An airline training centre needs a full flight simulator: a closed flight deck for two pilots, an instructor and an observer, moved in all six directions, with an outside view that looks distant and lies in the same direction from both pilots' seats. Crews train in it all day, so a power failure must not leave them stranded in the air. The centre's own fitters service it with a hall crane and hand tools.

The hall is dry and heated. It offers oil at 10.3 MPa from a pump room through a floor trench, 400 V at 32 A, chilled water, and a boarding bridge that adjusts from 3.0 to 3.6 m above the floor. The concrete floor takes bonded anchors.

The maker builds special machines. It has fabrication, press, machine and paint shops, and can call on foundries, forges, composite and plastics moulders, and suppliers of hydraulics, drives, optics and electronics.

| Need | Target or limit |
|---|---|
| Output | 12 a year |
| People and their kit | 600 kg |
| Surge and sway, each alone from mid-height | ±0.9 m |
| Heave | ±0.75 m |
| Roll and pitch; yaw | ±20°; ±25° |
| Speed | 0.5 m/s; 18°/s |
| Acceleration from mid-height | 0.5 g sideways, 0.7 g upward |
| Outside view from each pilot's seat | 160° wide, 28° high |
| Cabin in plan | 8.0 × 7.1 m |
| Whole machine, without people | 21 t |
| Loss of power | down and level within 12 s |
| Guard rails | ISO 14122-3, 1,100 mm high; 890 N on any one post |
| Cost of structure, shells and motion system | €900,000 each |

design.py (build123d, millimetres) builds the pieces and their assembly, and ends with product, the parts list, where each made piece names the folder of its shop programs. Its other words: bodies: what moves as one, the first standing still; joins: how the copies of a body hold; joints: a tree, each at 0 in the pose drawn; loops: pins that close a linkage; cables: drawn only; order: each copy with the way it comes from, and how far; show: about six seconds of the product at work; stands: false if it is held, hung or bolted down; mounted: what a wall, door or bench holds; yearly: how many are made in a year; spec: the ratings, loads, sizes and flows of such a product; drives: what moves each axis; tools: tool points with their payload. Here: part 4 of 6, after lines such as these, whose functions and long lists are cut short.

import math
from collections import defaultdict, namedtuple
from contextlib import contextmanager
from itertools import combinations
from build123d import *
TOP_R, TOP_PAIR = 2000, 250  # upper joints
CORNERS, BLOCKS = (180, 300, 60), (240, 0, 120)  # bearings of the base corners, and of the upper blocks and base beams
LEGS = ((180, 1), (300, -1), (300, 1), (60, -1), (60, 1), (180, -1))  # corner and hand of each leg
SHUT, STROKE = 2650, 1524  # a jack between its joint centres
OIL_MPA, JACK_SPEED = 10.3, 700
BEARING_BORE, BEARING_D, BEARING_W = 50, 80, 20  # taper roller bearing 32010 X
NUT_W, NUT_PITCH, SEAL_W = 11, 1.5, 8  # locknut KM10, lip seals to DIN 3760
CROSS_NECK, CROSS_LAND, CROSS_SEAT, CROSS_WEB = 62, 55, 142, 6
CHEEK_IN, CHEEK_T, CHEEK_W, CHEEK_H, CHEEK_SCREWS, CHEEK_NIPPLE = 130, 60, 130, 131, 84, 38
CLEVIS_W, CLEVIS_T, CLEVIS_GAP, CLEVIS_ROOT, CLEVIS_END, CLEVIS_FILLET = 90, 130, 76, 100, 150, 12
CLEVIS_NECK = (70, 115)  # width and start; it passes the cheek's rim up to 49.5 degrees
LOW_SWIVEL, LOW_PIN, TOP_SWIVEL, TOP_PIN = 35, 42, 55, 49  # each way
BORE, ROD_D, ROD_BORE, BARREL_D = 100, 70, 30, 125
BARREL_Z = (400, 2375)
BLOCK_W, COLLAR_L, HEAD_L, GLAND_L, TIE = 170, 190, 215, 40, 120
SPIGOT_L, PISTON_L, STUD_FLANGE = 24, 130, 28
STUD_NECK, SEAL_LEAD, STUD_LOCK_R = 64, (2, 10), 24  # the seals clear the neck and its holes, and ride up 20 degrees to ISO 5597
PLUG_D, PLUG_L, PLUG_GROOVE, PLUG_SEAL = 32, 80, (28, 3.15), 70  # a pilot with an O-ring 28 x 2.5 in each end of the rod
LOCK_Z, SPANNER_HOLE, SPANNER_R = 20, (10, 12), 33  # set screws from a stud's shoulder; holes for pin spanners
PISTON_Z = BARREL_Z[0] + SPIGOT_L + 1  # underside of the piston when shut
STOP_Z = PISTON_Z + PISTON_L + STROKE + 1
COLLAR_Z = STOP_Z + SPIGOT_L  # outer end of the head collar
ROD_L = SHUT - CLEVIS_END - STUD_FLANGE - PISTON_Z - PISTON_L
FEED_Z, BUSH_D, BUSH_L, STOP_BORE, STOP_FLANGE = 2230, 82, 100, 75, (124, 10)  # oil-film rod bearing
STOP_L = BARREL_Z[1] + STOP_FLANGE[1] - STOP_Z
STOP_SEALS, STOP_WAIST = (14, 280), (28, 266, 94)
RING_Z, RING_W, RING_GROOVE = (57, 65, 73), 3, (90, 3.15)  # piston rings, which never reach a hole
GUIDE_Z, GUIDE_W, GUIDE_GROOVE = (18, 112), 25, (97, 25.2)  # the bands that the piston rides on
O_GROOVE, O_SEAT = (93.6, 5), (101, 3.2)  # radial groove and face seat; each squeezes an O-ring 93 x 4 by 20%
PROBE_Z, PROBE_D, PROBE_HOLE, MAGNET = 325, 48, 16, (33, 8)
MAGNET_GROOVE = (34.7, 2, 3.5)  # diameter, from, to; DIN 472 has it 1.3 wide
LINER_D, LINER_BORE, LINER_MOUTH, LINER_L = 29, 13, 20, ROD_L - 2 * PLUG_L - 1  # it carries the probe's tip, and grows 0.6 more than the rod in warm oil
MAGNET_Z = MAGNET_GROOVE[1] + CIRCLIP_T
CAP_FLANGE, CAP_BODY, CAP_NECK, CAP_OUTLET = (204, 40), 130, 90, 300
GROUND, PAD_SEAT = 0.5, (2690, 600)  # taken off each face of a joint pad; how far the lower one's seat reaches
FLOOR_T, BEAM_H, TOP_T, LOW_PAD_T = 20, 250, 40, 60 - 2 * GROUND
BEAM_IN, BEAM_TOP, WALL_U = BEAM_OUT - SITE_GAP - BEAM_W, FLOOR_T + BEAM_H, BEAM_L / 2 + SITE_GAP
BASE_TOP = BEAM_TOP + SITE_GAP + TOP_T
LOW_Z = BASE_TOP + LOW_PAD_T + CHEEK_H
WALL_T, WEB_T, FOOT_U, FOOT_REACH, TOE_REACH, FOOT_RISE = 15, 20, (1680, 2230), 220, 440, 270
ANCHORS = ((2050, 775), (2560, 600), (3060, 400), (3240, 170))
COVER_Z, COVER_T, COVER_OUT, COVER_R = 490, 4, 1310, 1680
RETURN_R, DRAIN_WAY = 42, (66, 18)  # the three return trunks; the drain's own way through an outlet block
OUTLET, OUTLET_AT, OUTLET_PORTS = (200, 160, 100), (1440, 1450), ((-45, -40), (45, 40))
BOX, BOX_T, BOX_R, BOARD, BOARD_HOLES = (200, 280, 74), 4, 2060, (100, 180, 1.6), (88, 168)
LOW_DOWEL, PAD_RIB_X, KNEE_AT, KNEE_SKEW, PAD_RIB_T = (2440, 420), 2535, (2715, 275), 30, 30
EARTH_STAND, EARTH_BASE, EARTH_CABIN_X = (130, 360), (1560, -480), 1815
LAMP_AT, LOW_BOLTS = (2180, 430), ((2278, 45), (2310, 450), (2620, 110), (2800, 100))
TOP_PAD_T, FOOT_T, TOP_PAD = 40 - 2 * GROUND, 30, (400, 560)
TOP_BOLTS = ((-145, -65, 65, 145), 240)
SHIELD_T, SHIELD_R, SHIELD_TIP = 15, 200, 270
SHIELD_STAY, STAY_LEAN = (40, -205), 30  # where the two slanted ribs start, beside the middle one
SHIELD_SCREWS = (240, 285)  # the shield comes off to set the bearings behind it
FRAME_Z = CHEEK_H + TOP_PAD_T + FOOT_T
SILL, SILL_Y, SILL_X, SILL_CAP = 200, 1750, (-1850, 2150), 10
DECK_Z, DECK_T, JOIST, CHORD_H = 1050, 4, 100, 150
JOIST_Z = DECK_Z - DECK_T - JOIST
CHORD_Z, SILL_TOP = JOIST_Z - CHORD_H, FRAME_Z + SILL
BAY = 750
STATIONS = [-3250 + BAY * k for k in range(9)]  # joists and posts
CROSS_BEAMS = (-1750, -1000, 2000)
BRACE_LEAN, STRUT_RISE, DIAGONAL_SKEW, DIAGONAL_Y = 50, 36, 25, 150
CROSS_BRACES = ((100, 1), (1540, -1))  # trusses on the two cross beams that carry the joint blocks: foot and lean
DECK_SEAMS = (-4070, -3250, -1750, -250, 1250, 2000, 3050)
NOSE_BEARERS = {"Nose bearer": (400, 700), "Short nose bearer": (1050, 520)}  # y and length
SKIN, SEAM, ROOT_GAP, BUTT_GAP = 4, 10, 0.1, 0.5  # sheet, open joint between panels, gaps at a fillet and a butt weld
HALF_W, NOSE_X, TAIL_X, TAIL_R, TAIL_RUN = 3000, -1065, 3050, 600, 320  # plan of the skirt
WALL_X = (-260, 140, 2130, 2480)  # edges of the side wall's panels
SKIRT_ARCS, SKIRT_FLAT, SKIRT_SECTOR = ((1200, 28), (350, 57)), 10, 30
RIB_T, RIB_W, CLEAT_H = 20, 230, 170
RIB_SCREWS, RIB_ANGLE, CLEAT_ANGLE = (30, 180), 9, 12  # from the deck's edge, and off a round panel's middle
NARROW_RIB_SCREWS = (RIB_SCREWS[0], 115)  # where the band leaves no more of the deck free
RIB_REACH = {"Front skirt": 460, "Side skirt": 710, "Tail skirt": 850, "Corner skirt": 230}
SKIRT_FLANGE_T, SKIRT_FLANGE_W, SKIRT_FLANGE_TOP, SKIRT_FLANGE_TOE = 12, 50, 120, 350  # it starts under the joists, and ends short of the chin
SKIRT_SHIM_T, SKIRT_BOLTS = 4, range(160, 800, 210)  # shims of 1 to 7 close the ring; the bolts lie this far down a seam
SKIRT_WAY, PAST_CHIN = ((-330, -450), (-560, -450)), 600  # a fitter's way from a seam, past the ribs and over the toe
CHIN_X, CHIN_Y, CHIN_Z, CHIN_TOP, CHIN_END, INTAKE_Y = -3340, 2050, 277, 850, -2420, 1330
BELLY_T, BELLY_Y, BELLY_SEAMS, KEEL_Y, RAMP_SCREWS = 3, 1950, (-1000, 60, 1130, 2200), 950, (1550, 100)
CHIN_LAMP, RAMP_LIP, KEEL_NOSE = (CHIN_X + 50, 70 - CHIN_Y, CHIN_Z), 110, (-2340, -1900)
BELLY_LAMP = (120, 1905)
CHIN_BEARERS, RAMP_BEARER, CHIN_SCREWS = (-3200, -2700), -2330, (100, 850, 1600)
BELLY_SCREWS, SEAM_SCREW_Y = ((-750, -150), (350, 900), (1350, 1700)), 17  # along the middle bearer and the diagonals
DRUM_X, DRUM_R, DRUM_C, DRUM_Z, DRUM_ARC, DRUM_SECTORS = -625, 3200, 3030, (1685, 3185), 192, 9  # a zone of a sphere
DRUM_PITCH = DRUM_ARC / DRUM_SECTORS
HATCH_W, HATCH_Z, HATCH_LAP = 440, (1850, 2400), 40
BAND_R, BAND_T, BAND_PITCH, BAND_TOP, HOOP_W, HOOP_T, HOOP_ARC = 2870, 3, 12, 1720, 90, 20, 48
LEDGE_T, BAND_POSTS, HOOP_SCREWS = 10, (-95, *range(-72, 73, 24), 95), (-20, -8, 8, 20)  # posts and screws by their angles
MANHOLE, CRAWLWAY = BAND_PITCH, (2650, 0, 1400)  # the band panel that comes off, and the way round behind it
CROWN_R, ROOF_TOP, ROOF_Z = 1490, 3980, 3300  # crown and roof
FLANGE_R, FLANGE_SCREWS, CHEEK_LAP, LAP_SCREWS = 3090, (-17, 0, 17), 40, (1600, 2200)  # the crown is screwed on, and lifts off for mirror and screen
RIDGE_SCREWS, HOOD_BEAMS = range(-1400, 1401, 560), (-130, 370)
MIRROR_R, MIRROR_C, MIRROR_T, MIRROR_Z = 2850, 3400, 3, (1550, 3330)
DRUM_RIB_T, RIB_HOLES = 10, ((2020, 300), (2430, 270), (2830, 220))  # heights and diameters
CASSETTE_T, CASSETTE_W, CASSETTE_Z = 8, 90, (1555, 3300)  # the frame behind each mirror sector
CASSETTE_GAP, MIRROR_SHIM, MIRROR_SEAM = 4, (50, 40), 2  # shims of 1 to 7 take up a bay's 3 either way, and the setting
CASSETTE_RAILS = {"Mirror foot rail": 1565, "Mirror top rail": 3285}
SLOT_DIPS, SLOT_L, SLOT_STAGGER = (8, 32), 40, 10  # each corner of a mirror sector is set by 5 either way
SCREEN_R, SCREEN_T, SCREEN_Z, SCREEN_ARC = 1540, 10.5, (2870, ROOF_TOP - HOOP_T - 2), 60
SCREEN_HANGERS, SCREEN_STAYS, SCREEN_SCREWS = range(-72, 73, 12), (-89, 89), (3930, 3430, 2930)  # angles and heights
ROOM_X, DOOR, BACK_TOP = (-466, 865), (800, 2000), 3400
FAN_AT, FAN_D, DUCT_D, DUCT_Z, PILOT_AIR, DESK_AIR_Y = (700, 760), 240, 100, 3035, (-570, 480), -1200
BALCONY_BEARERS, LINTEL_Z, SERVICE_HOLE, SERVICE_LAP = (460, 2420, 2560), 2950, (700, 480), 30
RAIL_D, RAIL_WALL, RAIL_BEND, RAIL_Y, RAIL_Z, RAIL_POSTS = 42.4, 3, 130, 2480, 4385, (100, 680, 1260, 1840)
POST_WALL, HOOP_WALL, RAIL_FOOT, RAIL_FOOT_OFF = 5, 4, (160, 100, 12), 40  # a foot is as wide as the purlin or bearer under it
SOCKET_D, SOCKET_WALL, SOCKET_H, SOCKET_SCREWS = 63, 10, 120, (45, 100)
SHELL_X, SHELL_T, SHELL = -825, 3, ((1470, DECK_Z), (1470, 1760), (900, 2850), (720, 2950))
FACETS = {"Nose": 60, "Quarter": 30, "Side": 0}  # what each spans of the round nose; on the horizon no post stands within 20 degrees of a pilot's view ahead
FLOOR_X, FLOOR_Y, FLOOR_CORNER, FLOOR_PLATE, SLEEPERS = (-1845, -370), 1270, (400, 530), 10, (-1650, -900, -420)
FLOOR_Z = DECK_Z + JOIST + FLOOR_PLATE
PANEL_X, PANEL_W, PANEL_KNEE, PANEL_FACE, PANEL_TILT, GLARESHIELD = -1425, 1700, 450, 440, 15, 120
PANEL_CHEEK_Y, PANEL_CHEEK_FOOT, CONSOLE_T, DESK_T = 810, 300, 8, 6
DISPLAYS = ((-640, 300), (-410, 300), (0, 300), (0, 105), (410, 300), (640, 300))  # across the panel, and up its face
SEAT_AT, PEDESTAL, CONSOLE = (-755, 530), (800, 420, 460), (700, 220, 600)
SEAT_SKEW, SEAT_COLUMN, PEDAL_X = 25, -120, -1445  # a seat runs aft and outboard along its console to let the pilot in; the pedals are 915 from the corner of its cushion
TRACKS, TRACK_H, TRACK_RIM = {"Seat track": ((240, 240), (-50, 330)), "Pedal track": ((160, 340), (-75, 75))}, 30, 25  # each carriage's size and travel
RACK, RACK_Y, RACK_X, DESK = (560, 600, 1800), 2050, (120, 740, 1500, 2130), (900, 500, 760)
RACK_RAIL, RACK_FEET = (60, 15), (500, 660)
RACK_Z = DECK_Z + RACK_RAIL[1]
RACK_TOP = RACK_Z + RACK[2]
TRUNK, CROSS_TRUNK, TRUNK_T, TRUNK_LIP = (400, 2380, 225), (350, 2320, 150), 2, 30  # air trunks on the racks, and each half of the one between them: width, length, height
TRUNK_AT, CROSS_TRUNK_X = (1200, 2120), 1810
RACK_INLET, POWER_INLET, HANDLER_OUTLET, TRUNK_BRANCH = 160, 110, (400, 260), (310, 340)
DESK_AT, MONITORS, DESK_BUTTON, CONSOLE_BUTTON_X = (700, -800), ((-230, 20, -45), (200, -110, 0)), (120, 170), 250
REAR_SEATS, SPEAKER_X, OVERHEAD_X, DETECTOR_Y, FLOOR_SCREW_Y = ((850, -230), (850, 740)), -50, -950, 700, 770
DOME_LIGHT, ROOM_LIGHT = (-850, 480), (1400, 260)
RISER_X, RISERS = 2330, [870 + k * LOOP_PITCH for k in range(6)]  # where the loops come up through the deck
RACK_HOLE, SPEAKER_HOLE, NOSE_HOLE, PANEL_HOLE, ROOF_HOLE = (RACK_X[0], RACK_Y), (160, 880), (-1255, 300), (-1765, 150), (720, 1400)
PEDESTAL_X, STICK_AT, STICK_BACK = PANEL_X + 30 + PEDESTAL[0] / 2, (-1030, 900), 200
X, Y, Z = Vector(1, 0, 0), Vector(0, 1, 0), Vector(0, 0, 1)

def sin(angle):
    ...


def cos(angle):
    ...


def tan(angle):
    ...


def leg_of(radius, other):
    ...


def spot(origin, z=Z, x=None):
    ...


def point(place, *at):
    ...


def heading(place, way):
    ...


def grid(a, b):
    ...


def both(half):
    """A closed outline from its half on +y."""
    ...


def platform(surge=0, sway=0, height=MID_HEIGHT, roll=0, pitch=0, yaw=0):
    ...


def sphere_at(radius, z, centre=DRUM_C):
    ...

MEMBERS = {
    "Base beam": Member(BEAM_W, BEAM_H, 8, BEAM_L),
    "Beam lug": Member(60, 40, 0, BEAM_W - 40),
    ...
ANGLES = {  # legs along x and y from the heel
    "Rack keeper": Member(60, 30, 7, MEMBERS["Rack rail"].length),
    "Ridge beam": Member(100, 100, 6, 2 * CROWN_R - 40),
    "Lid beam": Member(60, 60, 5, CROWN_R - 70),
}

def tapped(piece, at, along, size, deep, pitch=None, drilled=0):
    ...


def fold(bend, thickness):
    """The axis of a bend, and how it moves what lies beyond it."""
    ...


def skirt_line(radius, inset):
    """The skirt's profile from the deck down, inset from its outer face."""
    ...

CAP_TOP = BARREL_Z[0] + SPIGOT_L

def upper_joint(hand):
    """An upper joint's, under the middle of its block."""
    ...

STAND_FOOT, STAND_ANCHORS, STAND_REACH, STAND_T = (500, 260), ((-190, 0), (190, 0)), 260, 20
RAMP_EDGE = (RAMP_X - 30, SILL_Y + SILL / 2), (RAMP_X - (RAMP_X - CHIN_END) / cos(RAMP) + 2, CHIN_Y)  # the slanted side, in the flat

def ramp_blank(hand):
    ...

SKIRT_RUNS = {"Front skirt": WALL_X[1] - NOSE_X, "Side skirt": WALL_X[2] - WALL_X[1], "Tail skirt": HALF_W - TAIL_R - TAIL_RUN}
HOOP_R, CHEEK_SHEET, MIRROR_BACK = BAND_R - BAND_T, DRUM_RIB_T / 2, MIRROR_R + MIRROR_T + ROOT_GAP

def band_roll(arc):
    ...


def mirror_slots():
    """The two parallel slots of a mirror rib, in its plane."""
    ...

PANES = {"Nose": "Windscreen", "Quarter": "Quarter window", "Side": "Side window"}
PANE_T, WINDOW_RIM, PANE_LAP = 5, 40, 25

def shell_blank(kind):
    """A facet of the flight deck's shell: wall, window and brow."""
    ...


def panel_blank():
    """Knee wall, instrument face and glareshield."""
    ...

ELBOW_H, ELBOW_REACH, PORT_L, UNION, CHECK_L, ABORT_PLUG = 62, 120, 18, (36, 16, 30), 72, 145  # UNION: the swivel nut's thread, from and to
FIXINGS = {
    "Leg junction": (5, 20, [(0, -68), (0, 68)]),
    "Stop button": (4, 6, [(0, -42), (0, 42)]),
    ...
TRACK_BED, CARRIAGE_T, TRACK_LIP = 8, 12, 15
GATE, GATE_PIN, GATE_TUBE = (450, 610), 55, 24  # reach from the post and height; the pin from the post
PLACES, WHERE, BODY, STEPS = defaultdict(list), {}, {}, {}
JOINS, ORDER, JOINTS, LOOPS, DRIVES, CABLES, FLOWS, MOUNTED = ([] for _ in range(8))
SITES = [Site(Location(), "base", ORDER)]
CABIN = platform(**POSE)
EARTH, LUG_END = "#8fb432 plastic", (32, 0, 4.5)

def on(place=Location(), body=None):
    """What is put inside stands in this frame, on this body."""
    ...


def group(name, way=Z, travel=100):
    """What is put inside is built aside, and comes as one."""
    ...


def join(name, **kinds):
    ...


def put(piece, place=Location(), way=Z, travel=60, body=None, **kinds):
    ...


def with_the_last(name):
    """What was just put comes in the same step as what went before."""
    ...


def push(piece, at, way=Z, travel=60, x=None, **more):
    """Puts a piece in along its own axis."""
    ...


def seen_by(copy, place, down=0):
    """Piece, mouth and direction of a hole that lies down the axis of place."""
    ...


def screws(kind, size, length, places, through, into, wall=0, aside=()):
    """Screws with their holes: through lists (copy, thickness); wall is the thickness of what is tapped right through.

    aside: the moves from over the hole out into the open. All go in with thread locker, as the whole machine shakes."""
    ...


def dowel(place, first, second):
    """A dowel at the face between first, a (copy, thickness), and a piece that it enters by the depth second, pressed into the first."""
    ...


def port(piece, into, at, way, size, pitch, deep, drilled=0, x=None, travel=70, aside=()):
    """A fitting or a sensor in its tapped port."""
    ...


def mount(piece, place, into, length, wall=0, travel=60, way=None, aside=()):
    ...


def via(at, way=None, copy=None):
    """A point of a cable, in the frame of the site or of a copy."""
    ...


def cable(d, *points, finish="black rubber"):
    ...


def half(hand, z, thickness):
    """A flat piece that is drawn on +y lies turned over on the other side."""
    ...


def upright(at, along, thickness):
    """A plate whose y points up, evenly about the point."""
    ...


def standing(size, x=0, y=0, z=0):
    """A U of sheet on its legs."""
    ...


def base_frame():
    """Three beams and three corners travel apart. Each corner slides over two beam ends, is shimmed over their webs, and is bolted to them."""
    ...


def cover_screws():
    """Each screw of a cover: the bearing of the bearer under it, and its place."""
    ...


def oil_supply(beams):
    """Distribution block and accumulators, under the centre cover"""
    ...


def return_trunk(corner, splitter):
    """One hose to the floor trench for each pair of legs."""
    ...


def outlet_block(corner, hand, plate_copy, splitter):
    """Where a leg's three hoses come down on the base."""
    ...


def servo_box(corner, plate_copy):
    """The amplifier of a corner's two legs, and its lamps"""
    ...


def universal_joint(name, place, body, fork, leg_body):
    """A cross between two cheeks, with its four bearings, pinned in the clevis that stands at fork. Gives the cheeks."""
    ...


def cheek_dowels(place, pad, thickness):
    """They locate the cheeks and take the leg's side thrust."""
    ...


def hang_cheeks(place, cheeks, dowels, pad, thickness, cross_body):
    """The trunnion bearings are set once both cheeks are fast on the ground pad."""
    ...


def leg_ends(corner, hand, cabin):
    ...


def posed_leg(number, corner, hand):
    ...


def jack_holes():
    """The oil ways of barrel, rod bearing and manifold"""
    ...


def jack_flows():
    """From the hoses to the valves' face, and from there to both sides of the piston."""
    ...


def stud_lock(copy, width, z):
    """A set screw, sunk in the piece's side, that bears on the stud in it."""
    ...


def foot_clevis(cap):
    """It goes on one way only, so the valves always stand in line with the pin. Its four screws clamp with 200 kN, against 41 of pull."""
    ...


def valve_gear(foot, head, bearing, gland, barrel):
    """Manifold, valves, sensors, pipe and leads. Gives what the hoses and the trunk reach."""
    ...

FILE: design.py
def jack(leg):
    """A cylinder with all that it carries."""
    barrel_body, rod_body, out = f"barrel {leg.number}", f"rod {leg.number}", leg.length - SHUT
    with on(leg.barrel, barrel_body):
        barrel = put("Barrel", Pos(0, 0, BARREL_Z[0]))
        foot = put("Foot collar", Pos(0, 0, BARREL_Z[0]), -Z, 200, weld=barrel)
        head = put("Head collar", Pos(0, 0, COLLAR_Z) * Rot(0, 180, 0), Z, 470, weld=barrel)
        bearing = put("Head block", Pos(0, 0, BARREL_Z[1] - HEAD_L), Z, 220, weld=barrel)
        with on(Pos(0, 0, PISTON_Z + out), rod_body), group(rod_body, Z, BARREL_Z[1] - PISTON_Z - out + 10):
            piston = put("Piston")
            put("Probe bush", Pos(0, 0, MAGNET_Z + MAGNET[1]), -Z, 40)
            put("Ring magnet", Pos(0, 0, MAGNET_Z), -Z, 20)
            put("Circlip", Pos(0, 0, MAGNET_GROOVE[1]), -Z, 10, snap=piston)
            for k, z in enumerate(RING_Z):
                put("Piston ring", Pos(0, 0, z - RING_W / 2) * Rot(0, 0, 360 * k / len(RING_Z)), -Z, z + 5, snap=piston)  # opened over the land, it springs into its groove; the gaps are staggered
            for z in GUIDE_Z:
                put("Guide band", Pos(0, 0, z - GUIDE_W / 2))
                SITES[-1].steps[-1]["in_place"] = "wound"
            put("Plug O-ring", Pos(0, 0, PISTON_L + PLUG_SEAL), travel=15)
            tube = put("Piston rod", Pos(0, 0, PISTON_L), travel=PLUG_L + 5)
            put("Probe liner", Pos(0, 0, PISTON_L + (ROD_L - LINER_L) / 2), travel=ROD_L)
            with on(Pos(0, 0, PISTON_L + ROD_L)), group(f"rod stud {leg.number}", Z, PLUG_L + 5):
                put("Rod stud")  # tightened against the piston to 600 N m, which preloads both threads to 80 kN
                put("Plug O-ring", Pos(0, 0, -PLUG_SEAL), -Z, 15)
            stud_lock(tube, ROD_D, PISTON_L + LOCK_Z)
            put("Set screw M8x25", Pos(STUD_LOCK_R, 0, PISTON_L + ROD_L + 25))  # it bears on the rod's end, so the seals cross no hole
        with on(Pos(0, 0, STOP_Z)), group(f"rod bearing {leg.number}", Z, leg.length - STOP_Z):
            stop = put("Stop tube")
            put("Rod bush", way=-Z, travel=BUSH_L + 5, press=stop)
            put("Rod bush", Pos(0, 0, STOP_L - BUSH_L), travel=BUSH_L + 5, press=stop)
            for z in reversed(STOP_SEALS):
                put("Large O-ring", Pos(0, 0, z), -Z, z + 5)
        with on(Pos(0, 0, BARREL_Z[1])):
            with group(f"gland {leg.number}", Z, leg.length - BARREL_Z[1]):
                gland = put("Gland")
                put("Large O-ring", Pos(0, 0, STOP_FLANGE[1] + O_SEAT[1] / 2), -Z, 20)
                put("Rod seal", Pos(0, 0, GLAND_L - 2 * SEAL_W), travel=20, press=gland)
                put("Rod wiper", Pos(0, 0, GLAND_L - SEAL_W), travel=20, press=gland)
            screws("Cap screw", 16, 65, [Pos(x, y, GLAND_L) for x, y in grid(TIE, TIE)], [(gland, GLAND_L)], bearing)
        with group(f"cap {leg.number}", -Z, STROKE + 130):
            cap = put("End cap")
            put("Large O-ring", Pos(0, 0, CAP_TOP - 12), travel=20)
            put("Position probe", Pos(0, 0, PROBE_Z), travel=120)
            tapped(*seen_by(cap, spot((CAP_BODY / 2, 0, PROBE_Z + 12), X)), 8, (CAP_BODY - PROBE_D) / 2 + 3)
            push("Set screw M8x25", ((PROBE_D - 0.05) / 2 + 25, 0, PROBE_Z + 12), X, 45)
        screws("Cap screw", 16, 65, [spot((x, y, BARREL_Z[0] - CAP_FLANGE[1]), -Z) for x, y in grid(TIE, TIE)], [(cap, CAP_FLANGE[1])], foot)
        foot_clevis(cap)
        with on(leg.barrel.inverse() * leg.rod, rod_body):
            stud_lock(put("Clevis", way=-Z), CLEVIS_NECK[0], CLEVIS_END - LOCK_Z)  # the rod spins, so this one needs no clocking
        ends = valve_gear(foot, head, bearing, gland, barrel)
        if leg.number == 1:  # the six are alike
            jack_flows()
    # The supply pressure on the piston; there is no brake. The rating is the push, and the pull is 41 kN
    push_force = round(OIL_MPA * math.pi * BORE**2 / 4, -2)
    DRIVES.append({"joint": f"jack {leg.number}.slide", "by": [barrel, piston], "rated": push_force, "peak": push_force, "speed": JACK_SPEED, "brake": False})
    return ends


def swing(limit, middle, way, axis):
    """A hinge's range, seen from the pose: limit to each side of where the leg lies along middle."""
    angle = math.degrees(math.atan2(middle.cross(way).dot(axis), middle.cross(axis).dot(way.cross(axis))))
    return [-limit - angle, limit - angle]


def leg_axes(leg):
    k, low, high = leg.number, leg.low.position, leg.high.position
    lower, upper, barrel, rod_body = f"lower cross {k}", f"upper cross {k}", f"barrel {k}", f"rod {k}"
    level = leg_ends(leg.corner, leg.hand, platform())[1].position - low
    square = lambda trunnion: leg.way - trunnion * leg.way.dot(trunnion)

    def hinge(name, parent, child, at, axis, limit, middle, way):
        JOINTS.append({"name": f"{name} {k}", "type": "hinge", "on": parent, "moves": child, "at": at, "axis": axis, "range": swing(limit, middle, way, axis)})

    hinge("lower swivel", "base", lower, low, heading(leg.low, X), LOW_SWIVEL, level, leg.way)
    hinge("lower pin", lower, barrel, low, heading(leg.barrel, Y), LOW_PIN, square(heading(leg.low, X)), leg.way)
    JOINTS.append({"name": f"jack {k}", "type": "turn-slide", "on": barrel, "moves": rod_body, "at": low + leg.way * FEED_Z, "axis": leg.way,
                   "range": {"slide": [SHUT - leg.length, SHUT + STROKE - leg.length], "turn": [-60, 60]}})
    pin, trunnion = heading(leg.rod, Y), heading(leg.high, X)
    if k == 1:  # the first leg carries the cabin in the tree, and the others close their loops at both bearings of the upper pin
        hinge("upper pin", rod_body, upper, high, pin, TOP_PIN, leg.way, square(trunnion))
        hinge("upper swivel", upper, "cabin", high, trunnion, TOP_SWIVEL, leg.way, heading(CABIN, level))
    else:
        hinge("upper swivel", "cabin", upper, high, trunnion, TOP_SWIVEL, heading(CABIN, level), leg.way)
        LOOPS.extend({"between": [rod_body, upper], "at": high + pin * side * (CROSS_WEB + BEARING_W / 2), "axis": pin} for side in (-1, 1))


def leg_hoses(leg, ends, outlet, lead):
    """Pressure, return, drain and the signal trunk arch inward from the foot."""
    (elbows, drain, plug), (base_elbows, base_drain), hand = ends, outlet, leg.hand
    with on(leg.barrel, f"barrel {leg.number}"):
        line = [via((0, 0, 30), Z, drain), via((0, -190, BARREL_Z[1] - 60), -Z), via((0, -150, 1900), -Z), via((0, -125, 1400), -Z), via((0, -85, 850), -Z)]
    with on(Rot(0, 0, leg.block)):
        for k, (upper, lower) in enumerate(zip(elbows, base_elbows)):
            beside = point(Rot(0, 0, -leg.block) * leg.barrel, 150 - 300 * k, -700, 1250)
            far = via((beside.X, -hand * (730 + 60 * k), 820), -Z)
            cable(36, via((ELBOW_REACH, 0, ELBOW_H), X, upper), far, via((ELBOW_REACH, 0, ELBOW_H), -X, lower))
        cable(14, *line, via((OUTLET_AT[0] + 620, DRAIN_WAY[0] - hand * (OUTLET_AT[1] + 160), 430), -Z), via((0, 0, 30), -Z, base_drain))
    with on(Rot(0, 0, leg.corner)):
        cable(10, plug, via((BOX_R - 320, hand * 330, BASE_TOP + 260), -Z), *lead)


def motion_base():
    beams, plates = base_frame()
    splitter = oil_supply(beams)
    for corner, hand in LEGS:
        MOUNTED.extend(put("Anchor", Rot(0, 0, corner) * Pos(x, hand * y, FLOOR_T)) for x, y in ANCHORS)
    outlets = {key: outlet_block(*key, plates[key[0]], splitter) for key in LEGS}
    for corner in CORNERS:
        return_trunk(corner, splitter)
    lug = mount("Earth lug", Pos(*EARTH_BASE, BEAM_TOP), beams[0], 12, MEMBERS["Base beam"].wall)
    leads = {corner: servo_box(corner, plates[corner]) for corner in CORNERS}
    for side in BLOCKS:
        with on(Rot(0, 0, side)):
            cover = put("Centre cover", Pos(0, 0, COVER_Z - COVER_T))
            screws("Button screw", 8, 25, [place for _, place in cover_screws()], [(cover, COVER_T)], None)
    legs = [posed_leg(k, *key) for k, key in enumerate(LEGS, 1)]
    jack_holes()
    cheeks, pads = {}, {}
    for corner in CORNERS:
        with on(Rot(0, 0, corner)):
            dowels = [dowel(Pos(LOW_DOWEL[0], hand * LOW_DOWEL[1], BASE_TOP), (plates[corner], TOP_T), LOW_PAD_T) for hand in (-1, 1)]
        with group(f"pair of legs at {corner}", [Z * 30, Vector(cos(corner), sin(corner), 0) * 600]):
            with on(Rot(0, 0, corner)):
                pad = put("Lower pad", Pos(0, 0, BASE_TOP))
                put("Pad rib", upright((PAD_RIB_X, 0, LOW_Z - CHEEK_H + GROUND), X, PAD_RIB_T), weld=pad)
                for hand in (-1, 1):
                    put("Pad knee", upright((KNEE_AT[0], hand * KNEE_AT[1], LOW_Z - CHEEK_H + GROUND), Vector(cos(KNEE_SKEW), -hand * sin(KNEE_SKEW), 0), PAD_RIB_T), weld=pad)
            for leg in legs:
                if leg.corner == corner:
                    pins = cheek_dowels(leg.low, pad, LOW_PAD_T)
                    with group(f"leg {leg.number}", Z, 250):
                        leg_hoses(leg, jack(leg), outlets[corner, leg.hand], leads[corner]["leg", leg.hand])
                        feet = universal_joint(f"lower cross {leg.number}", leg.low, "base", leg.barrel, f"barrel {leg.number}")
                        cheeks[leg.number] = universal_joint(f"upper cross {leg.number}", leg.high, "cabin", leg.rod, f"rod {leg.number}")
                    hang_cheeks(leg.low, feet, pins, pad, LOW_PAD_T, f"lower cross {leg.number}")
        with on(Rot(0, 0, corner)):
            for ream in dowels:
                ream(pad)
            for x, y in both(LOW_BOLTS):
                thickness = LOW_PAD_T + GROUND * (x > PAD_SEAT[0])
                screws("Bolt", 24, 90, [Pos(x, y, BASE_TOP + thickness)], [(pad, thickness)], plates[corner], TOP_T, [Z * 150, X * 400] if x > PAD_RIB_X else ())
    for leg in legs:
        leg_axes(leg)
    for angle in BLOCKS:
        with on(CABIN * Rot(0, 0, angle) * Pos(TOP_R, 0, 0), "cabin"):
            with group(f"upper block at {angle}", Z, CHEEK_H + SHIELD_TIP + 10):
                pad = put("Upper pad", Pos(0, 0, CHEEK_H))
                pins = {hand: cheek_dowels(upper_joint(-hand), pad, TOP_PAD_T) for hand in (-1, 1)}
            for leg in legs:
                if leg.block == angle:
                    hang_cheeks(upper_joint(-leg.hand), cheeks[leg.number], pins[leg.hand], pad, TOP_PAD_T, f"upper cross {leg.number}")
            with group(f"shield at {angle}", X, 120):
                shield = put("Shield", spot((SHIELD_R, 0, 0), X, -Z))
                rib = put("Shield rib", upright((SHIELD_R + SHIELD_T, 0, 0), X, WEB_T), X, weld=shield)
                for hand in (-1, 1):
                    start = (SHIELD_R + SHIELD_T + MEMBERS["Shield stay"].w / 2, hand * SHIELD_STAY[0], SHIELD_STAY[1])
                    put("Shield stay", spot(start, (0, hand * sin(STAY_LEAN), cos(STAY_LEAN)), X), X, weld=shield)
            screws("Cap screw", 10, 60, [Pos(x, 0, CHEEK_H + TOP_PAD_T) for x in SHIELD_SCREWS], [(pad, TOP_PAD_T)], rib)
            pads[angle] = pad, [dowel(Pos(0, y, CHEEK_H + TOP_PAD_T), (pad, TOP_PAD_T), FOOT_T) for y in (-TOP_BOLTS[1], TOP_BOLTS[1])]
    return pads, leads, lug


def platform_frame(pads):
    mid = FRAME_Z + SILL / 2
    with group("platform frame"):
        beams = {x: put("Cross beam", spot((x, SILL / 2 - SILL_Y, mid), Y, X)) for x in CROSS_BEAMS[:1]}
        sills = {hand: put("Sill", spot((SILL_X[0], hand * SILL_Y, mid), X, Y), Y * hand, weld=beams[CROSS_BEAMS[0]]) for hand in (-1, 1)}
        beams |= {x: put("Cross beam", spot((x, SILL / 2 - SILL_Y, mid), Y, X), travel=SILL + 10, weld=sills.values()) for x in CROSS_BEAMS[1:]}
        chords, noses, diagonals = [], {}, {}
        for hand, sill in sills.items():
            way = Vector(cos(DIAGONAL_SKEW), -hand * sin(DIAGONAL_SKEW), 0)
            start = Vector(CROSS_BEAMS[2] - SILL / 2, hand * DIAGONAL_Y, mid) - way * MEMBERS["Diagonal"].length
            diagonals[hand] = put("Diagonal", spot(start, way, way.cross(Z) * hand), travel=SILL + 10, weld=[beams[x] for x in CROSS_BEAMS[1:]])
            cap, _ = (put("Sill cap", spot((x, hand * SILL_Y, mid), out, Z.cross(out)), out, weld=sill) for x, out in zip(SILL_X, (-X, X)))
            noses[hand] = put("Nose beam", spot((SILL_X[0] - SILL_CAP, hand * SILL_Y, SILL_TOP - MEMBERS["Nose beam"].h / 2), -X, Y), -X, weld=cap)
            under, web = lambda x: noses[hand] if x < SILL_X[0] else sill, []
            for k, x in enumerate(STATIONS[:-1]):
                web.append(put("Frame post", Pos(x + 25 * (k == 0), hand * SILL_Y, SILL_TOP), weld=under(x)))
                if k:
                    lean = 1 if k % 2 == 0 else -1
                    foot = x - BAY / 2 - lean * (CHORD_Z - SILL_TOP) * tan(BRACE_LEAN) / 2
                    web.append(put("Brace", Pos(foot, hand * SILL_Y, SILL_TOP) * Rot(0, 0, 90 - 90 * lean) * Rot(0, BRACE_LEAN, 0), weld=under(foot)))
            chords.append(put("Chord", spot((STATIONS[0] - 15, hand * SILL_Y, CHORD_Z + CHORD_H / 2), X, Y), weld=web))
        spine = put("Belly bearer", spot((CROSS_BEAMS[1] + SILL / 2, 0, FRAME_Z + MEMBERS["Belly bearer"].h / 2), X, Y), travel=SILL + 10, weld=[beams[x] for x in CROSS_BEAMS[1:]])
        joists, bearers = {}, defaultdict(list)
        for x, piece in zip(STATIONS, ("Nose joist", "Chin joist", "Front joist", *["Joist"] * 5, "Tail joist")):
            joists[x] = put(piece, spot((x, -MEMBERS[piece].length / 2, JOIST_Z + JOIST / 2), Y, X), weld=chords)
            for hand, sill in sills.items() if SILL_X[0] < x < SILL_X[1] else ():
                put("Outrigger", spot((x, hand * (SILL_Y + SILL / 2), mid), (0, hand * cos(STRUT_RISE), sin(STRUT_RISE)), (0, -hand * sin(STRUT_RISE), cos(STRUT_RISE))), -Z, 800, weld=[sill, joists[x]])
        for hand in (-1, 1):
            for x in CROSS_BEAMS[1:]:
                for y, lean in CROSS_BRACES:
                    place = Pos(x, hand * y, SILL_TOP) * Rot(0, 0, 90 * lean * hand) * Rot(0, BRACE_LEAN, 0)
                    put("Cross brace", place, X, SILL, weld=[beams[x], joists[x]])
            for y in BALCONY_BEARERS:
                bearers[5, hand].append(put("Balcony bearer", spot((STATIONS[-1] + JOIST / 2, hand * y, JOIST_Z + JOIST / 2), X, Y), X, weld=joists[STATIONS[-1]]))
            for piece, (y, _) in NOSE_BEARERS.items():
                bearers[0, hand].append(put(piece, spot((STATIONS[0] - JOIST / 2, hand * y, JOIST_Z + JOIST / 2), -X, Y), -X, weld=joists[STATIONS[0]]))
        bracket = put("Loop bracket", half(-1, mid, STAND_T), X, weld=beams[CROSS_BEAMS[2]])
        carriers = {240: sills[-1], 0: beams[CROSS_BEAMS[2]], 120: sills[1]}
        feet = {angle: put("Frame foot", Rot(0, 0, angle) * Pos(TOP_R, 0, FRAME_Z - FOOT_T), -Z, weld=[carriers[angle]] + [beams[CROSS_BEAMS[1]]] * bool(angle)) for angle in BLOCKS}
        for k, piece in enumerate(("Nose deck", "Chin deck", "Front deck", "Middle deck", "Rear deck", "Tail deck")):
            for hand in (-1, 1):
                DECKS[k, hand] = put(piece, half(hand, DECK_Z - DECK_T, DECK_T), weld=[joist for x, joist in joists.items() if DECK_SEAMS[k] <= x <= DECK_SEAMS[k + 1]])
            join(DECKS[k, 1], weld=DECKS[k, -1])  # the gangway runs along this seam
        for overhang, under_it in bearers.items():
            join(DECKS[overhang], weld=under_it)
        for k, y in enumerate(RISERS):
            mount("Loop clamp" if k < 3 else "Harness clamp", spot((RISER_X, -y, mid), -Z, X), bracket, 20, STAND_T)
        for x, y in both([*((RISER_X, y) for y in RISERS), RACK_HOLE, SPEAKER_HOLE, NOSE_HOLE]):
            put("Grommet", Pos(x, y, DECK_Z), travel=20, press=deck_under(Pos(x, y)))
        underside(sills, noses, beams, diagonals, spine)
    for angle, (pad, dowels) in pads.items():
        with on(Rot(0, 0, angle) * Pos(TOP_R, 0, 0)):
            for ream in dowels:
                ream(feet[angle])
            for hand in (-1, 1):
                screws("Bolt", 24, 65, [spot((x, hand * TOP_BOLTS[1], CHEEK_H), -Z) for x in TOP_BOLTS[0]], [(pad, TOP_PAD_T)], feet[angle], FOOT_T, [Y * hand * 200])


DECKS, LIGHTS = {}, {}


def deck_under(place):
    x, y, _ = (CABIN.inverse() * SITES[-1].frame * place).position
    return DECKS[sum(seam < x for seam in DECK_SEAMS) - 1, 1 if y > 0 else -1]


def skirt_panel(piece, place, out, ribs, seams):
    """A panel hangs from the deck by the ribs behind it, and has a flange at each seam, which it gives.

    ribs: (piece, frame at the deck's edge with x outward); seams: such a frame in the middle of each."""
    with group(f"{piece} {len(PLACES[piece]) + 1}".lower(), out, 500):
        skin = put(piece, place)
        names = [put(rib, edge * upright((0, 0, 0), X, RIB_T), travel=800, weld=skin) for rib, edge in ribs]
        flanges = [put("Skirt flange", seam * upright((0, -side * (SKIRT_SHIM_T + SKIRT_FLANGE_T) / 2, 0), X, SKIRT_FLANGE_T), travel=800, weld=skin)
                   for side, seam in zip((-1, 1), seams)]
    for name, (_, edge) in zip(names, ribs):
        x, y, _ = point(CABIN.inverse() * SITES[-1].frame * edge, -RIB_SCREWS[1], 0, 0)
        insets = RIB_SCREWS if x > WALL_X[0] or math.hypot(x - DRUM_X, y) > BAND_R else NARROW_RIB_SCREWS
        screws("Button screw", 8, 16, [edge * Pos(-inset, 0, 0) for inset in insets], [(deck_under(edge), DECK_T)], name)
    return flanges


def from_skirt(start, side):
    """A fitter's way out from behind a seam, and down; where the chin lies below, it goes to one side first."""
    behind, over_toe = (Vector(at) + Z * start.Z for at in SKIRT_WAY)
    x, y, _ = point(CABIN.inverse() * SITES[-1].frame, over_toe)
    return [behind - start, over_toe - behind + side * PAST_CHIN * (CHIN_X < x < CHIN_END and abs(y) < CHIN_Y), Y * -DECK_Z / 2]


def skirt_seams(flanges):
    """Each flange is shimmed and bolted to the one beside it, so the panels stiffen each other as one ring."""
    line = Wire(skirt_line(0, SKIN + SKIRT_FLANGE_W / 2)[0])
    face, length = SKIRT_SHIM_T / 2 + SKIRT_FLANGE_T, 40
    for near, far in combinations(flanges, 2):
        to = (WHERE[near].inverse() * WHERE[far]).position
        if to.length < 2 * face:
            side, grip = -to.normalized(), [(near, SKIRT_FLANGE_T), (None, SKIRT_SHIM_T), (far, SKIRT_FLANGE_T)]
            with on(CABIN.inverse() * WHERE[near] * Pos((to + Z * SKIRT_FLANGE_T) / 2)):
                for share in (down / line.length for down in SKIRT_BOLTS):
                    head, nut = line @ share + side * face, line @ share - side * face
                    put("Skirt shim", spot(line @ share - side * SKIRT_SHIM_T / 2, side, -(line % share)), (X - Y).normalized(), 120)
                    screws("Cap screw", 8, length, [spot(head, side)], grip, None, aside=from_skirt(head + side * (length + 5), side))
                    put("Skirt nut", spot(nut, -side), [-side * face, *from_skirt(nut - side * face, side)])


def skirt():
    flanges = []
    for hand in (-1, 1):
        for k, piece in enumerate(("Nose skirt", "Left chin skirt" if hand < 0 else "Right chin skirt", "Nose skirt")):
            with on(Pos(NOSE_X, 0, DECK_Z) * Rot(0, 0, 180 - hand * (k + 0.5) * SKIRT_SECTOR)):
                angles = (CLEAT_ANGLE * hand, -RIB_ANGLE * hand) if k == 1 else (-RIB_ANGLE, RIB_ANGLE)
                flanges += skirt_panel(piece, Location(), X, [("Skirt cleat" if k == 1 else "Skirt rib", Rot(0, 0, angle) * Pos(HALF_W, 0, 0)) for angle in angles],
                                       [Rot(0, 0, side * SKIRT_SECTOR / 2) * Pos(HALF_W, 0, 0) for side in (-1, 1)])
        straights = (("Front skirt", ((NOSE_X + WALL_X[1]) / 2, hand * HALF_W), 90 * hand), ("Side skirt", ((WALL_X[1] + WALL_X[2]) / 2, hand * HALF_W), 90 * hand),
                     ("Tail skirt", (TAIL_X, hand * SKIRT_RUNS["Tail skirt"] / 2), 0))
        for piece, middle, angle in straights:
            with on(Pos(*middle, DECK_Z) * Rot(0, 0, angle)):
                flanges += skirt_panel(piece, spot((0, 0, 0), -X, -Z), X, [("Skirt rib", Pos(0, side * RIB_REACH[piece], 0)) for side in (-1, 1)],
                                       [Pos(0, side * SKIRT_RUNS[piece] / 2, 0) for side in (-1, 1)])
        with on(Pos(TAIL_X - TAIL_R, hand * (HALF_W - TAIL_R), DECK_Z) * Rot(0, 0, 45 * hand)):
            flanges += skirt_panel("Corner skirt", Location(), X, [("Skirt rib", Rot(0, 0, 45 * side) * Pos(TAIL_R, side * RIB_REACH["Corner skirt"], 0)) for side in (-1, 1)],
                                   [Rot(0, 0, 45 * side) * Pos(TAIL_R, side * TAIL_RUN, 0) for side in (-1, 1)])
    skirt_seams(flanges)


def underside(sills, noses, beams, diagonals, spine):
    """Chin, ramp and belly, screwed to the frame and its bearers."""
    low, wall, bearer, middle = FRAME_Z - BELLY_T, MEMBERS["Sill"].wall, MEMBERS["Chin bearer"], MEMBERS["Belly bearer"]
    floor, slope = Pos(0, 0, CHIN_Z), Pos(0, 0, low) * fold(ramp_blank(1).bends[0], BELLY_T)[1]
    lines = [*(floor * Pos(x, 0, 0) for x in CHIN_BEARERS), slope * Pos(RAMP_BEARER, 0, 0)]
    bearers = [put("Chin bearer", line * spot((0, -bearer.length / 2, BELLY_T + bearer.h / 2), Y, X), -Z, weld=noses.values()) for line in lines]
    apex = CROSS_BEAMS[2] - SILL / 2 + DIAGONAL_Y / tan(DIAGONAL_SKEW)  # where the diagonals would meet
    for hand, side in ((-1, "Left"), (1, "Right")):
        below = lambda z, *places: [spot((x, hand * y, z), -Z) for x, y in places]
        with group(f"{side.lower()} chin", -Z, 620):
            chin = put(f"{side} chin", floor)
            put("Chin cap", Pos(CHIN_X, hand * CHIN_Y - 150 * (hand > 0), CHIN_TOP), weld=chin)
        screws("Button screw", 8, 16, below(CHIN_Z, (CHIN_X + 100, SILL_Y), ((CHIN_X + CHIN_END) / 2, SILL_Y), (CHIN_END - 60, SILL_Y)), [(chin, BELLY_T)], noses[hand], wall)
        if hand < 0:
            port("Chin lamp", chin, CHIN_LAMP, -Z, 12, 1, BELLY_T + 2, travel=20)
        with group(f"{side.lower()} ramp", -Z, RAMP_LIP + 50):
            ramp = put(f"{side} ramp", Pos(0, 0, low))
            start, end = (Vector(x, hand * (y - BELLY_T), BELLY_T) for x, y in RAMP_EDGE)
            put("Ramp lip", slope * upright(start, (end - start).normalized(), BELLY_T), weld=ramp)
            put("Keel nose", slope * spot((KEEL_NOSE[0], hand * KEEL_Y, -MEMBERS["Keel nose"].h / 2), X, Y), -Z, weld=ramp)
        for line, over, sheet in zip(lines, bearers, (chin, chin, ramp)):
            screws("Button screw", 4, 10, [line * place for place in below(0, *((0, y) for y in CHIN_SCREWS))], [(sheet, BELLY_T)], over, bearer.wall)
        screws("Button screw", 8, 16, below(low, *((CROSS_BEAMS[0], y) for y in RAMP_SCREWS)), [(ramp, BELLY_T)], beams[CROSS_BEAMS[0]], wall)
        screws("Button screw", 8, 16, below(low, (CROSS_BEAMS[1] - SILL / 4, RAMP_SCREWS[1])), [(ramp, BELLY_T)], beams[CROSS_BEAMS[1]], wall)
        panels = []
        for k, piece in enumerate(("Front belly", "Middle belly", "Rear belly")):
            panels.append(panel := put(piece, half(hand, low, BELLY_T), -Z, 20))
            screws("Button screw", 8, 16, below(low, (BELLY_SEAMS[k] + (100 if k else 450), SILL_Y), (BELLY_SEAMS[k + 1] - 120, SILL_Y)), [(panel, BELLY_T)], sills[hand], wall)
            screws("Button screw", 8, 16, below(low, *((x, (apex - x) * tan(DIAGONAL_SKEW)) for x in BELLY_SCREWS[k])), [(panel, BELLY_T)], diagonals[hand], wall)
            screws("Button screw", 4, 10, below(low, *((x, SEAM_SCREW_Y) for x in BELLY_SCREWS[k])), [(panel, BELLY_T)], spine, middle.wall)
        port("Belly lamp", panels[1], (BELLY_LAMP[0], hand * BELLY_LAMP[1], low), -Z, 12, 1, BELLY_T + 2, travel=20)
        depth = MEMBERS["Keel rail"].h
        rail = put("Keel rail", spot((CROSS_BEAMS[0] - 80, hand * KEEL_Y, low - depth / 2), X, Y), -Z)
        for x, sheet, over in ((CROSS_BEAMS[0], ramp, beams[CROSS_BEAMS[0]]), (apex - KEEL_Y / tan(DIAGONAL_SKEW), panels[1], diagonals[hand]), (CROSS_BEAMS[2], panels[2], beams[CROSS_BEAMS[2]])):
            screws("Cap screw", 8, 55, below(low - depth, (x, KEEL_Y)), [(rail, depth), (sheet, BELLY_T)], over, wall)


def on_track(name, piece, place, rail, seat, floor, way=Z):
    """A unit that is set along its track, and stays there. The track's screws come in from behind."""
    size, thickness, holes = FIXINGS[rail]
    fixed = put(rail, seat, way)
    with_the_last(moving := put(piece, place, body=name))
    screws("Cap screw", size, thickness + FLOOR_PLATE, [seat * Pos(x, y, thickness) for x, y in holes], [(None, thickness)], floor, FLOOR_PLATE,
           [Z * 100, heading(seat, X) * 750, Z * 1200])
    JOINTS.append({"name": name, "type": "slide", "on": "cabin", "moves": name, "at": point(WHERE[fixed], 0, 0, TRACK_BED + CARRIAGE_T / 2), "axis": heading(WHERE[fixed], X),
                   "range": TRACKS[rail][1], "holds_by": [fixed, moving]})


def at_stick(hand):
    """On the floor under a sidestick, with x aft along its console."""
    return Pos(STICK_AT[0], hand * STICK_AT[1], FLOOR_Z) * Rot(0, 0, hand * SEAT_SKEW)


def flight_deck():
    """Floor, panels, controls, seats and shell"""
    sleepers = [put("Sleeper", place := spot((x, -MEMBERS["Sleeper"].length / 2, DECK_Z + JOIST / 2), Y, X), weld=[deck_under(place), deck_under(Pos(x, 1, 0))]) for x in SLEEPERS]
    with group("cockpit floor"):
        floor = put("Cockpit floor", Pos(0, 0, FLOOR_Z - FLOOR_PLATE))
        panel = put("Instrument panel", root := spot((PANEL_X, 0, FLOOR_Z), -X, Z), weld=floor)
        for hand in (-1, 1):
            put("Panel cheek", upright((PANEL_X - SKIN - ROOT_GAP, hand * PANEL_CHEEK_Y, FLOOR_Z), -X, CONSOLE_T), -X, weld=[panel, floor])
        for x, y in ((PEDESTAL_X - STICK_BACK, 0), *both([PANEL_HOLE, STICK_AT])):
            put("Grommet", Pos(x, y, FLOOR_Z), travel=20, press=floor)
        pedestal = put("Pedestal", standing(PEDESTAL, PEDESTAL_X, 0, FLOOR_Z), weld=floor)
        consoles = {hand: put("Side console", at_stick(hand) * standing(CONSOLE, STICK_BACK), weld=floor) for hand in (-1, 1)}
    for x, sleeper in zip(SLEEPERS, sleepers):
        screws("Button screw", 8, 16, [Pos(x, y, FLOOR_Z) for y in (-FLOOR_SCREW_Y, FLOOR_SCREW_Y)], [(floor, FLOOR_PLATE)], sleeper, MEMBERS["Sleeper"].wall)
    top, knee = panel_blank().bends
    for y, up in DISPLAYS:
        mount("Display", root * fold(knee, SKIN)[1] * spot((top.at[0] - PANEL_FACE + up, y, 0), -Z, X), panel, 10, SKIN, 230)
    mount("Thrust levers", Pos(PEDESTAL_X, 0, FLOOR_Z + PEDESTAL[2]), pedestal, 12, CONSOLE_T)
    for hand, console in consoles.items():
        side, seat = "Left" if hand < 0 else "Right", Pos(SEAT_AT[0], hand * SEAT_AT[1], FLOOR_Z)
        pedals = Pos(PEDAL_X, hand * SEAT_AT[1], FLOOR_Z)
        mount("Sidestick", at_stick(hand) * Pos(0, 0, CONSOLE[2]), console, 12, CONSOLE_T)
        on_track(f"{side.lower()} pedal reach", "Pedal set", pedals, "Pedal track", pedals, floor, [Z * 20, X * 700, Z * 1200])
        on_track(f"{side.lower()} seat", f"{side} seat", seat, "Seat track", seat * Pos(SEAT_COLUMN, 0, 0) * Rot(0, 0, hand * SEAT_SKEW), floor)
    mount("Stop button", at_stick(-1) * Pos(CONSOLE_BUTTON_X, -20, CONSOLE[2]), consoles[-1], 12, CONSOLE_T)
    facets = [("Side", spot(((SHELL_X + ROOM_X[0]) / 2, SHELL[0][0], DECK_Z), -Y, Z))]
    start = 90
    for kind in ("Quarter", "Nose", "Nose", "Quarter"):
        facets.append((kind, Pos(SHELL_X, 0, DECK_Z) * Rot(0, 0, start + FACETS[kind] / 2) * spot((SHELL[0][0] * cos(FACETS[kind] / 2), 0, 0), -X, Z)))
        start += FACETS[kind]
    facets += [("Side", spot(((SHELL_X + ROOM_X[0]) / 2, -SHELL[0][0], DECK_Z), Y, Z))]
    shells = []
    for kind, place in facets:  # welded edge to edge, two rims make a post
        shells.append(put(kind + " shell", place, heading(place, -Z), 800, weld=[deck_under(place), *shells[-1:]]))
    with group("shell roof"):
        roof = put("Shell roof", Pos(0, 0, SHELL[-1][1]), weld=shells)
        mount("Overhead panel", spot((OVERHEAD_X, 0, SHELL[-1][1]), -Z, X), roof, 12, 6)
        for hand in (-1, 1):
            mount("Air outlet", spot((PILOT_AIR[0], hand * PILOT_AIR[1], SHELL[-1][1]), -Z, X), roof, 10, 6)
            LIGHTS["dome", hand] = mount("Cabin light", spot((DOME_LIGHT[0], hand * DOME_LIGHT[1], SHELL[-1][1]), -Z, X), roof, 12, 6)
    for (kind, place), shell in zip(facets, shells):
        light = place * fold(shell_blank(kind)[0].bends[1], SHELL_T)[1] * Pos(0, 0, -PANE_T)
        put(PANES[kind], light, heading(light, -Z), glue=shell)

def equipment():
    """Racks, the instructor's place and the sound"""
    place = Pos(*DESK_AT, DECK_Z)  # at the instructor's left hand, 700 from the racks
    desk = put("Instructor desk", place * standing(DESK), weld=deck_under(place))
    for x, y, turn in MONITORS:
        mount("Touch screen", place * Pos(x, y, DESK[2]) * Rot(0, 0, turn), desk, 12, DESK_T)
    mount("Stop button", place * Pos(*DESK_BUTTON, DESK[2]), desk, 12, DESK_T)
    start, keeper, racks = WALL_X[0] + 10, ANGLES["Rack keeper"], {}
    for hand, last, seat in zip((-1, 1), ("Power cabinet", "Air handler"), REAR_SEATS):
        under = [DECKS[k, hand] for k in (3, 4, 5)]
        inner, outer = (put("Rack rail", spot((start, hand * (RACK_Y + side * RACK_FEET[1] / 2), (DECK_Z + RACK_Z) / 2), X, Y), weld=under) for side in (-1, 1))
        heel = (start + keeper.length * (hand < 0), hand * (RACK_Y + (RACK_FEET[1] + RACK_RAIL[0]) / 2 + keeper.wall), DECK_Z + keeper.h)
        put("Rack keeper", spot(heel, X * hand, Y * -hand), weld=[outer, *under])
        for x, piece in zip(RACK_X, (*["Interface rack"] * 3, last)):
            racks[x, hand] = mount(piece, Pos(x, hand * RACK_Y, RACK_Z) * Rot(0, 0, 90 - 90 * hand), inner, 20, RACK_RAIL[1], way=[Y * -hand * keeper.w, Z * 100])
        if hand < 0:
            lug = mount("Earth lug", spot((EARTH_CABIN_X, RACK_FEET[1] / 2 - RACK_Y, RACK_Z), Z, -Y), inner, 12, RACK_RAIL[1])
            cable(7, via(LUG_END, X, lug), via((EARTH_CABIN_X, 200 - RACK_Y, RACK_Z + 90), Z), via((RACK_X[3] - RACK[0] / 2, 200 - RACK_Y, RACK_Z + 160), X), finish=EARTH)
        mount("Seat", Pos(*seat, DECK_Z), deck_under, 25, DECK_T)
        mount("Loudspeaker", Pos(SPEAKER_X, hand * SPEAKER_HOLE[1], DECK_Z), deck_under, 10, DECK_T)
    air_trunks(racks)


def air_trunks(racks):
    """The air handler blows into the trunk on its own row, and over the gangway into the other. Each is welded aside"""
    hoods, top = {}, RACK_TOP + TRUNK_T + TRUNK[2]
    for hand in (-1, 1):
        with on(Pos(TRUNK_AT[0], hand * TRUNK_AT[1], RACK_TOP) * Rot(0, 0, -90)), group(f"air trunk {len(hoods) + 1}"):
            floor = put("Trunk floor")
            hoods[hand] = put("Trunk hood", standing(TRUNK, z=TRUNK_T), travel=TRUNK[2] + 10, weld=floor)
        for x in RACK_X:
            screws("Cap screw", 8, 12, [Pos(x, hand * TRUNK_AT[1] + side * (TRUNK[0] + TRUNK_LIP) / 2, RACK_TOP + TRUNK_T) for side in (-1, 1)], [(floor, TRUNK_T)], racks[x, hand])
    floors, covers = [], []
    with group("cross trunk"):
        for hand in (-1, 1):
            with on(Pos(CROSS_TRUNK_X, hand * CROSS_TRUNK[1] / 2, top) * Rot(0, 0, 90 - 90 * hand)):
                floors.append(put("Cross trunk floor", weld=floors))
                covers.append(put("Cross trunk hood", standing(CROSS_TRUNK, z=TRUNK_T), travel=CROSS_TRUNK[2] + 10, weld=[floors[-1], *covers]))
    for hand, floor in zip((-1, 1), floors):
        places = [Pos(CROSS_TRUNK_X + x, hand * TRUNK_AT[1] + y, top + TRUNK_T) for x, y in grid(CROSS_TRUNK[0] + TRUNK_LIP, TRUNK_BRANCH[1] - 40)]
        screws("Cap screw", 8, 20, places, [(floor, TRUNK_T)], hoods[hand], TRUNK_T)


RINGS = [(k - 1.5) * HOOP_ARC for k in range(4)]
SECTORS = [(k - DRUM_SECTORS // 2) * DRUM_PITCH for k in range(DRUM_SECTORS)]


def nearest(ring, angle):
    """The lengths of a hoop, ledge or flange that lie at this angle."""
    return [copy for copy, middle in zip(ring, RINGS) if round(abs(angle - middle), 3) <= HOOP_ARC / 2]


def drum_end(hand, out, thickness):
    """A plate beside the drum's end plane, from out on."""
    return Rot(0, 0, hand * DRUM_ARC / 2) * upright((0, hand * (out + thickness / 2), 0), X, thickness)


def band_panel(middle, arc, lower, upper):
    with on(Rot(0, 0, middle)):
        edge = Rot(0, 0, -band_roll(arc) / 2) * spot((BAND_R, -1, (DECK_Z + BAND_TOP) / 2), -X, Y)
        under_lip, frame = [Z * -40, X * 300] if middle == MANHOLE else (), SITES[-1].frame
        panel = put("Band panel" if arc == BAND_PITCH else "Band end", edge, under_lip or [X * 20, Z * 700])
        if under_lip:  # its top is tucked behind the drum, and its foot swung in
            SITES[-1].steps[-1]["turn"] = {"at": point(frame, BAND_R, 0, BAND_TOP), "axis": heading(frame, -Y), "angle": 25}
        for off in (-BAND_PITCH / 4, BAND_PITCH / 4) if arc == BAND_PITCH else (0,):
            for hoops, z, aside in ((lower, DECK_Z + HOOP_T / 2, ()), (upper, BAND_TOP - HOOP_T / 2, under_lip)):
                screws("Band screw", 6, 16, [Rot(0, 0, off) * spot((BAND_R, 0, z), X)], [(panel, BAND_T)], nearest(hoops, middle + off)[0], aside=aside)


def to_manhole(head, angle):
    """A fitter's way from a screw behind the mirror, seen in a frame that is turned by this angle."""
    halfway, manhole = (Rot(0, 0, (MANHOLE - angle) * share) * Pos(CRAWLWAY) for share in (0.5, 1))
    corners = [head.position, Vector(CRAWLWAY) + Y * head.position.Y, halfway.position, manhole.position, point(manhole, 400, 0, 0)]
    return [b - a for a, b in zip(corners, corners[1:])]


def display():
    """Band and drum, about the drum's axis with x forward. Gives what the optics and the last band panel are screwed to."""
    middle_r, lower = HOOP_R - HOOP_W / 2, []
    for angle in RINGS:
        lower.append(put("Band hoop", Pos(0, 0, DECK_Z) * Rot(0, 0, angle)))
        screws("Cap screw", 8, 40, [Rot(0, 0, angle + off) * Pos(middle_r, 0, DECK_Z + HOOP_T) for off in HOOP_SCREWS], [(lower[-1], HOOP_T)], deck_under, DECK_T)
    posts = {angle: put("Band post", Rot(0, 0, angle) * Pos(middle_r, 0, DECK_Z + HOOP_T), weld=nearest(lower, angle)) for angle in BAND_POSTS}
    upper = [put("Band hoop", Pos(0, 0, BAND_TOP - HOOP_T) * Rot(0, 0, middle), weld=[p for angle, p in posts.items() if abs(angle - middle) <= HOOP_ARC / 2]) for middle in RINGS]
    end = DRUM_ARC / 2 - BAND_PITCH / 4
    for middle, arc in [*((k * BAND_PITCH, BAND_PITCH) for k in range(-7, 8)), (-end, BAND_PITCH / 2), (end, BAND_PITCH / 2)]:
        if middle != MANHOLE:
            band_panel(middle, arc, lower, upper)
    ledges = [put("Drum ledge", Pos(0, 0, BAND_TOP) * Rot(0, 0, angle), weld=hoop) for angle, hoop in zip(RINGS, upper)]
    seams = [k * DRUM_PITCH - DRUM_ARC / 2 for k in range(DRUM_SECTORS + 1)]
    ribs = [put("Drum rib", Rot(0, 0, angle) * upright((0, 0, 0), X, DRUM_RIB_T), weld=nearest(ledges, angle)) for angle in seams]
    flanges = [put("Drum flange", Pos(0, 0, DRUM_Z[1] - LEDGE_T) * Rot(0, 0, angle)) for angle in RINGS]
    for rib, angle in zip(ribs, seams):
        join(rib, weld=nearest(flanges, angle))
    skins = []
    for k, angle in enumerate(SECTORS):
        with on(Rot(0, 0, angle)):
            skins.append(put("Drum sector" if angle else "Hatch sector", way=X, weld=ribs[k:k + 2] + nearest(flanges, angle)))
    cheeks = {}
    for hand, k in ((-1, 0), (1, -1)):
        band_cheek = put("Band cheek", drum_end(hand, 0, CHEEK_SHEET), [X * -60, Z * 2500], weld=[lower[k], upper[k]])
        cheeks[hand] = put("Drum cheek", drum_end(hand, CHEEK_SHEET, SKIN), [X * -60, Z * 2000], weld=[ribs[k], band_cheek])
    hatch = put("Hatch", way=X)
    for y, z in grid(HATCH_W - HATCH_LAP, HATCH_Z[1] - HATCH_Z[0] - HATCH_LAP):
        z += sum(HATCH_Z) / 2
        at = Vector(leg_of(sphere_at(DRUM_R + SKIN + ROOT_GAP, z)[0], y), y, z)
        screws("Button screw", 4, 10, [spot(at, at - Vector(0, 0, DRUM_C))], [(hatch, SKIN)], skins[DRUM_SECTORS // 2], SKIN)
    return (lower, upper), ribs, flanges, cheeks


def mirror_cassettes(drum_ribs):
    """Each sector is bonded to its frame while it lies on the punch, lowered between two ribs, set to its neighbour, shimmed from behind and clamped."""
    for k, angle in enumerate(SECTORS):
        with on(Rot(0, 0, angle)):
            sides = {side: Rot(0, 0, side * DRUM_PITCH / 2) * upright((0, -side * (CASSETTE_GAP + (DRUM_RIB_T + CASSETTE_T) / 2), 0), X, CASSETTE_T) for side in (-1, 1)}
            with group(f"mirror {k + 1}", Z, DRUM_Z[1] - MIRROR_Z[0] + 50):
                ribs = [put("Mirror rib", sides[-1])]
                rails = [put(piece, Pos(0, 0, z), Y, weld=ribs) for piece, z in CASSETTE_RAILS.items()]
                ribs.append(put("Mirror rib", sides[1], Y, weld=rails))
                put("Mirror sector", way=-X, glue=ribs + rails[1:])
            for (side, place), rib, carrier in zip(sides.items(), ribs, drum_ribs[k:]):
                for slot, aside in zip(mirror_slots(), ([X * 130, Z * 400], None)):  # the upper one is reached from above
                    head = place * slot * spot((side * SLOT_STAGGER, 0, CASSETTE_T * (side > 0)), Z * side)
                    shim = place * slot * Pos(side * SLOT_STAGGER, 0, -CASSETTE_GAP if side > 0 else CASSETTE_T)
                    out = [heading(shim, X) * 80, heading(head, Z) * 30]
                    put("Mirror shim", shim, [*out, *(aside[1:] if aside else to_manhole(Pos(out[0] + out[1]) * shim, angle))])
                    screws("Cap screw", 8, 20, [head], [(None, CASSETTE_T + CASSETTE_GAP)], carrier, DRUM_RIB_T, aside or to_manhole(head, angle))


def hang_screen(hoops):
    """It hangs on the hoop, and is stayed down both its free edges."""
    brackets = {angle: put(piece, Rot(0, 0, angle) * upright((0, 0, 0), X, RIB_T), -Z, weld=hoops[round(angle / SCREEN_ARC) + 1])
                for piece, angles in (("Screen stay", SCREEN_STAYS), ("Screen hanger", SCREEN_HANGERS)) for angle in angles}
    with group("screen", [X * 100, Z * -1150]):
        middle = put("Screen")
        thirds = [put("Right screen", way=-Y, glue=middle), middle, put("Left screen", way=Y, glue=middle)]
    for angle, bracket in brackets.items():
        for z in SCREEN_SCREWS if angle in SCREEN_STAYS else SCREEN_SCREWS[:1]:
            r, _ = sphere_at(SCREEN_R, z, MIRROR_C)
            screws("Screen screw", 6, 20, [Rot(0, 0, angle) * spot((r, 0, z), (r, 0, z - MIRROR_C))], [(thirds[round(angle / SCREEN_ARC) + 1], SCREEN_T)], bracket,
                   aside=[Vector(cos(angle), sin(angle), -1) * 200])


def crown(drum_flanges, drum_cheeks, hood_roof):
    """It comes welded and painted, with the screen under it, and is only screwed on."""
    ridge_bar, lid_bar = ANGLES["Ridge beam"], ANGLES["Lid beam"]
    with group("crown", Z, RAIL_Z - SCREEN_Z[0] + 50):
        lid = put("Crown lid", Pos(0, 0, ROOF_TOP))
        ridge = put("Ridge beam", spot((ridge_bar.w / 2, -ridge_bar.length / 2, ROOF_TOP + SKIN), Y, -X), weld=lid)
        put("Lid beam", spot((ridge_bar.w / 2, -lid_bar.w / 2, ROOF_TOP + SKIN), X, Y), weld=[lid, ridge])
        sectors = [put("Crown sector", Rot(0, 0, angle), weld=lid) for angle in SECTORS]
        flanges = [put("Crown flange", Pos(0, 0, DRUM_Z[1]) * Rot(0, 0, angle), -Z) for angle in RINGS]
        for k, angle in enumerate(SECTORS):
            join(sectors[k], weld=nearest(flanges, angle))
        cheeks = {hand: put("Crown cheek", drum_end(hand, 0, CHEEK_SHEET), -X, weld=[flanges[k], sectors[k]]) for hand, k in ((-1, 0), (1, -1))}
        hoops = [put("Screen hoop", Pos(0, 0, ROOF_TOP - HOOP_T) * Rot(0, 0, k * SCREEN_ARC), -Z, weld=lid) for k in (-1, 0, 1)]
        hang_screen(hoops)
    for angle, under, over in zip(RINGS, drum_flanges, flanges):
        for off in FLANGE_SCREWS:
            with on(Rot(0, 0, angle + off)):
                head = spot((FLANGE_R + 25, 0, DRUM_Z[1] - LEDGE_T), -Z)
                screws("Cap screw", 8, 20, [head], [(under, LEDGE_T)], over, LEDGE_T, to_manhole(head, angle + off))
    for hand, cheek in cheeks.items():
        heads = [Rot(0, 0, hand * DRUM_ARC / 2) * spot((r, hand * (CHEEK_SHEET + SKIN), DRUM_Z[1] - CHEEK_LAP / 2), Y * hand) for r in LAP_SCREWS]
        screws("Button screw", 4, 10, heads, [(drum_cheeks[hand], SKIN)], cheek, CHEEK_SHEET, [Z * 900])
    screws("Cap screw", 4, 12, [Pos(-ridge_bar.w / 4, y, ROOF_TOP + SKIN + ridge_bar.wall) for y in RIDGE_SCREWS], [(ridge, ridge_bar.wall)], hood_roof, SKIN)


def across(hand, x, thickness):
    """A plate drawn in (y, z), from x aft."""
    return upright((x + thickness / 2, 0, 0), Y * hand, thickness)


def gate(place, post):
    """A gate that shuts itself, and opens only away from the drop. Its switch sees the leaf only within 4 degrees of its stop."""
    body = f"gate {len(PLACES['Gate leaf']) + 1}"
    hinge = put("Gate hinge", place, [X * -60, Z * 1000], clamp=post)
    with_the_last(leaf := put("Gate leaf", place, body=body))
    with on(place):
        port("Gate switch", hinge, (20, GATE_PIN + 15 + GATE_TUBE / 2, 0), X, 12, 1, 9, x=Y, travel=15)
    JOINTS.append({"name": body, "type": "hinge", "on": "cabin", "moves": body, "at": point(WHERE[leaf], 0, GATE_PIN, 0), "axis": heading(WHERE[leaf], Z),
                   "range": [0, 90], "holds_by": [hinge, leaf]})


def roof_post(roofs):
    """Only the thick socket is welded, so the post keeps its temper where it is bent most."""
    foot = put("Rail foot", weld=roofs)
    with on(Pos(0, 0, RAIL_FOOT[2])):
        put("Rail socket", weld=foot)
        name = put("Roof rail post", travel=SOCKET_H + 10)
        for z in SOCKET_SCREWS:
            tapped("Rail socket", (SOCKET_D / 2, 0, z), -X, 8, SOCKET_WALL + 4)
            lock = push("Set screw M8x12", (RAIL_D / 2 + 12, 0, z), X, 15)
        with_the_last(lock)
    return name
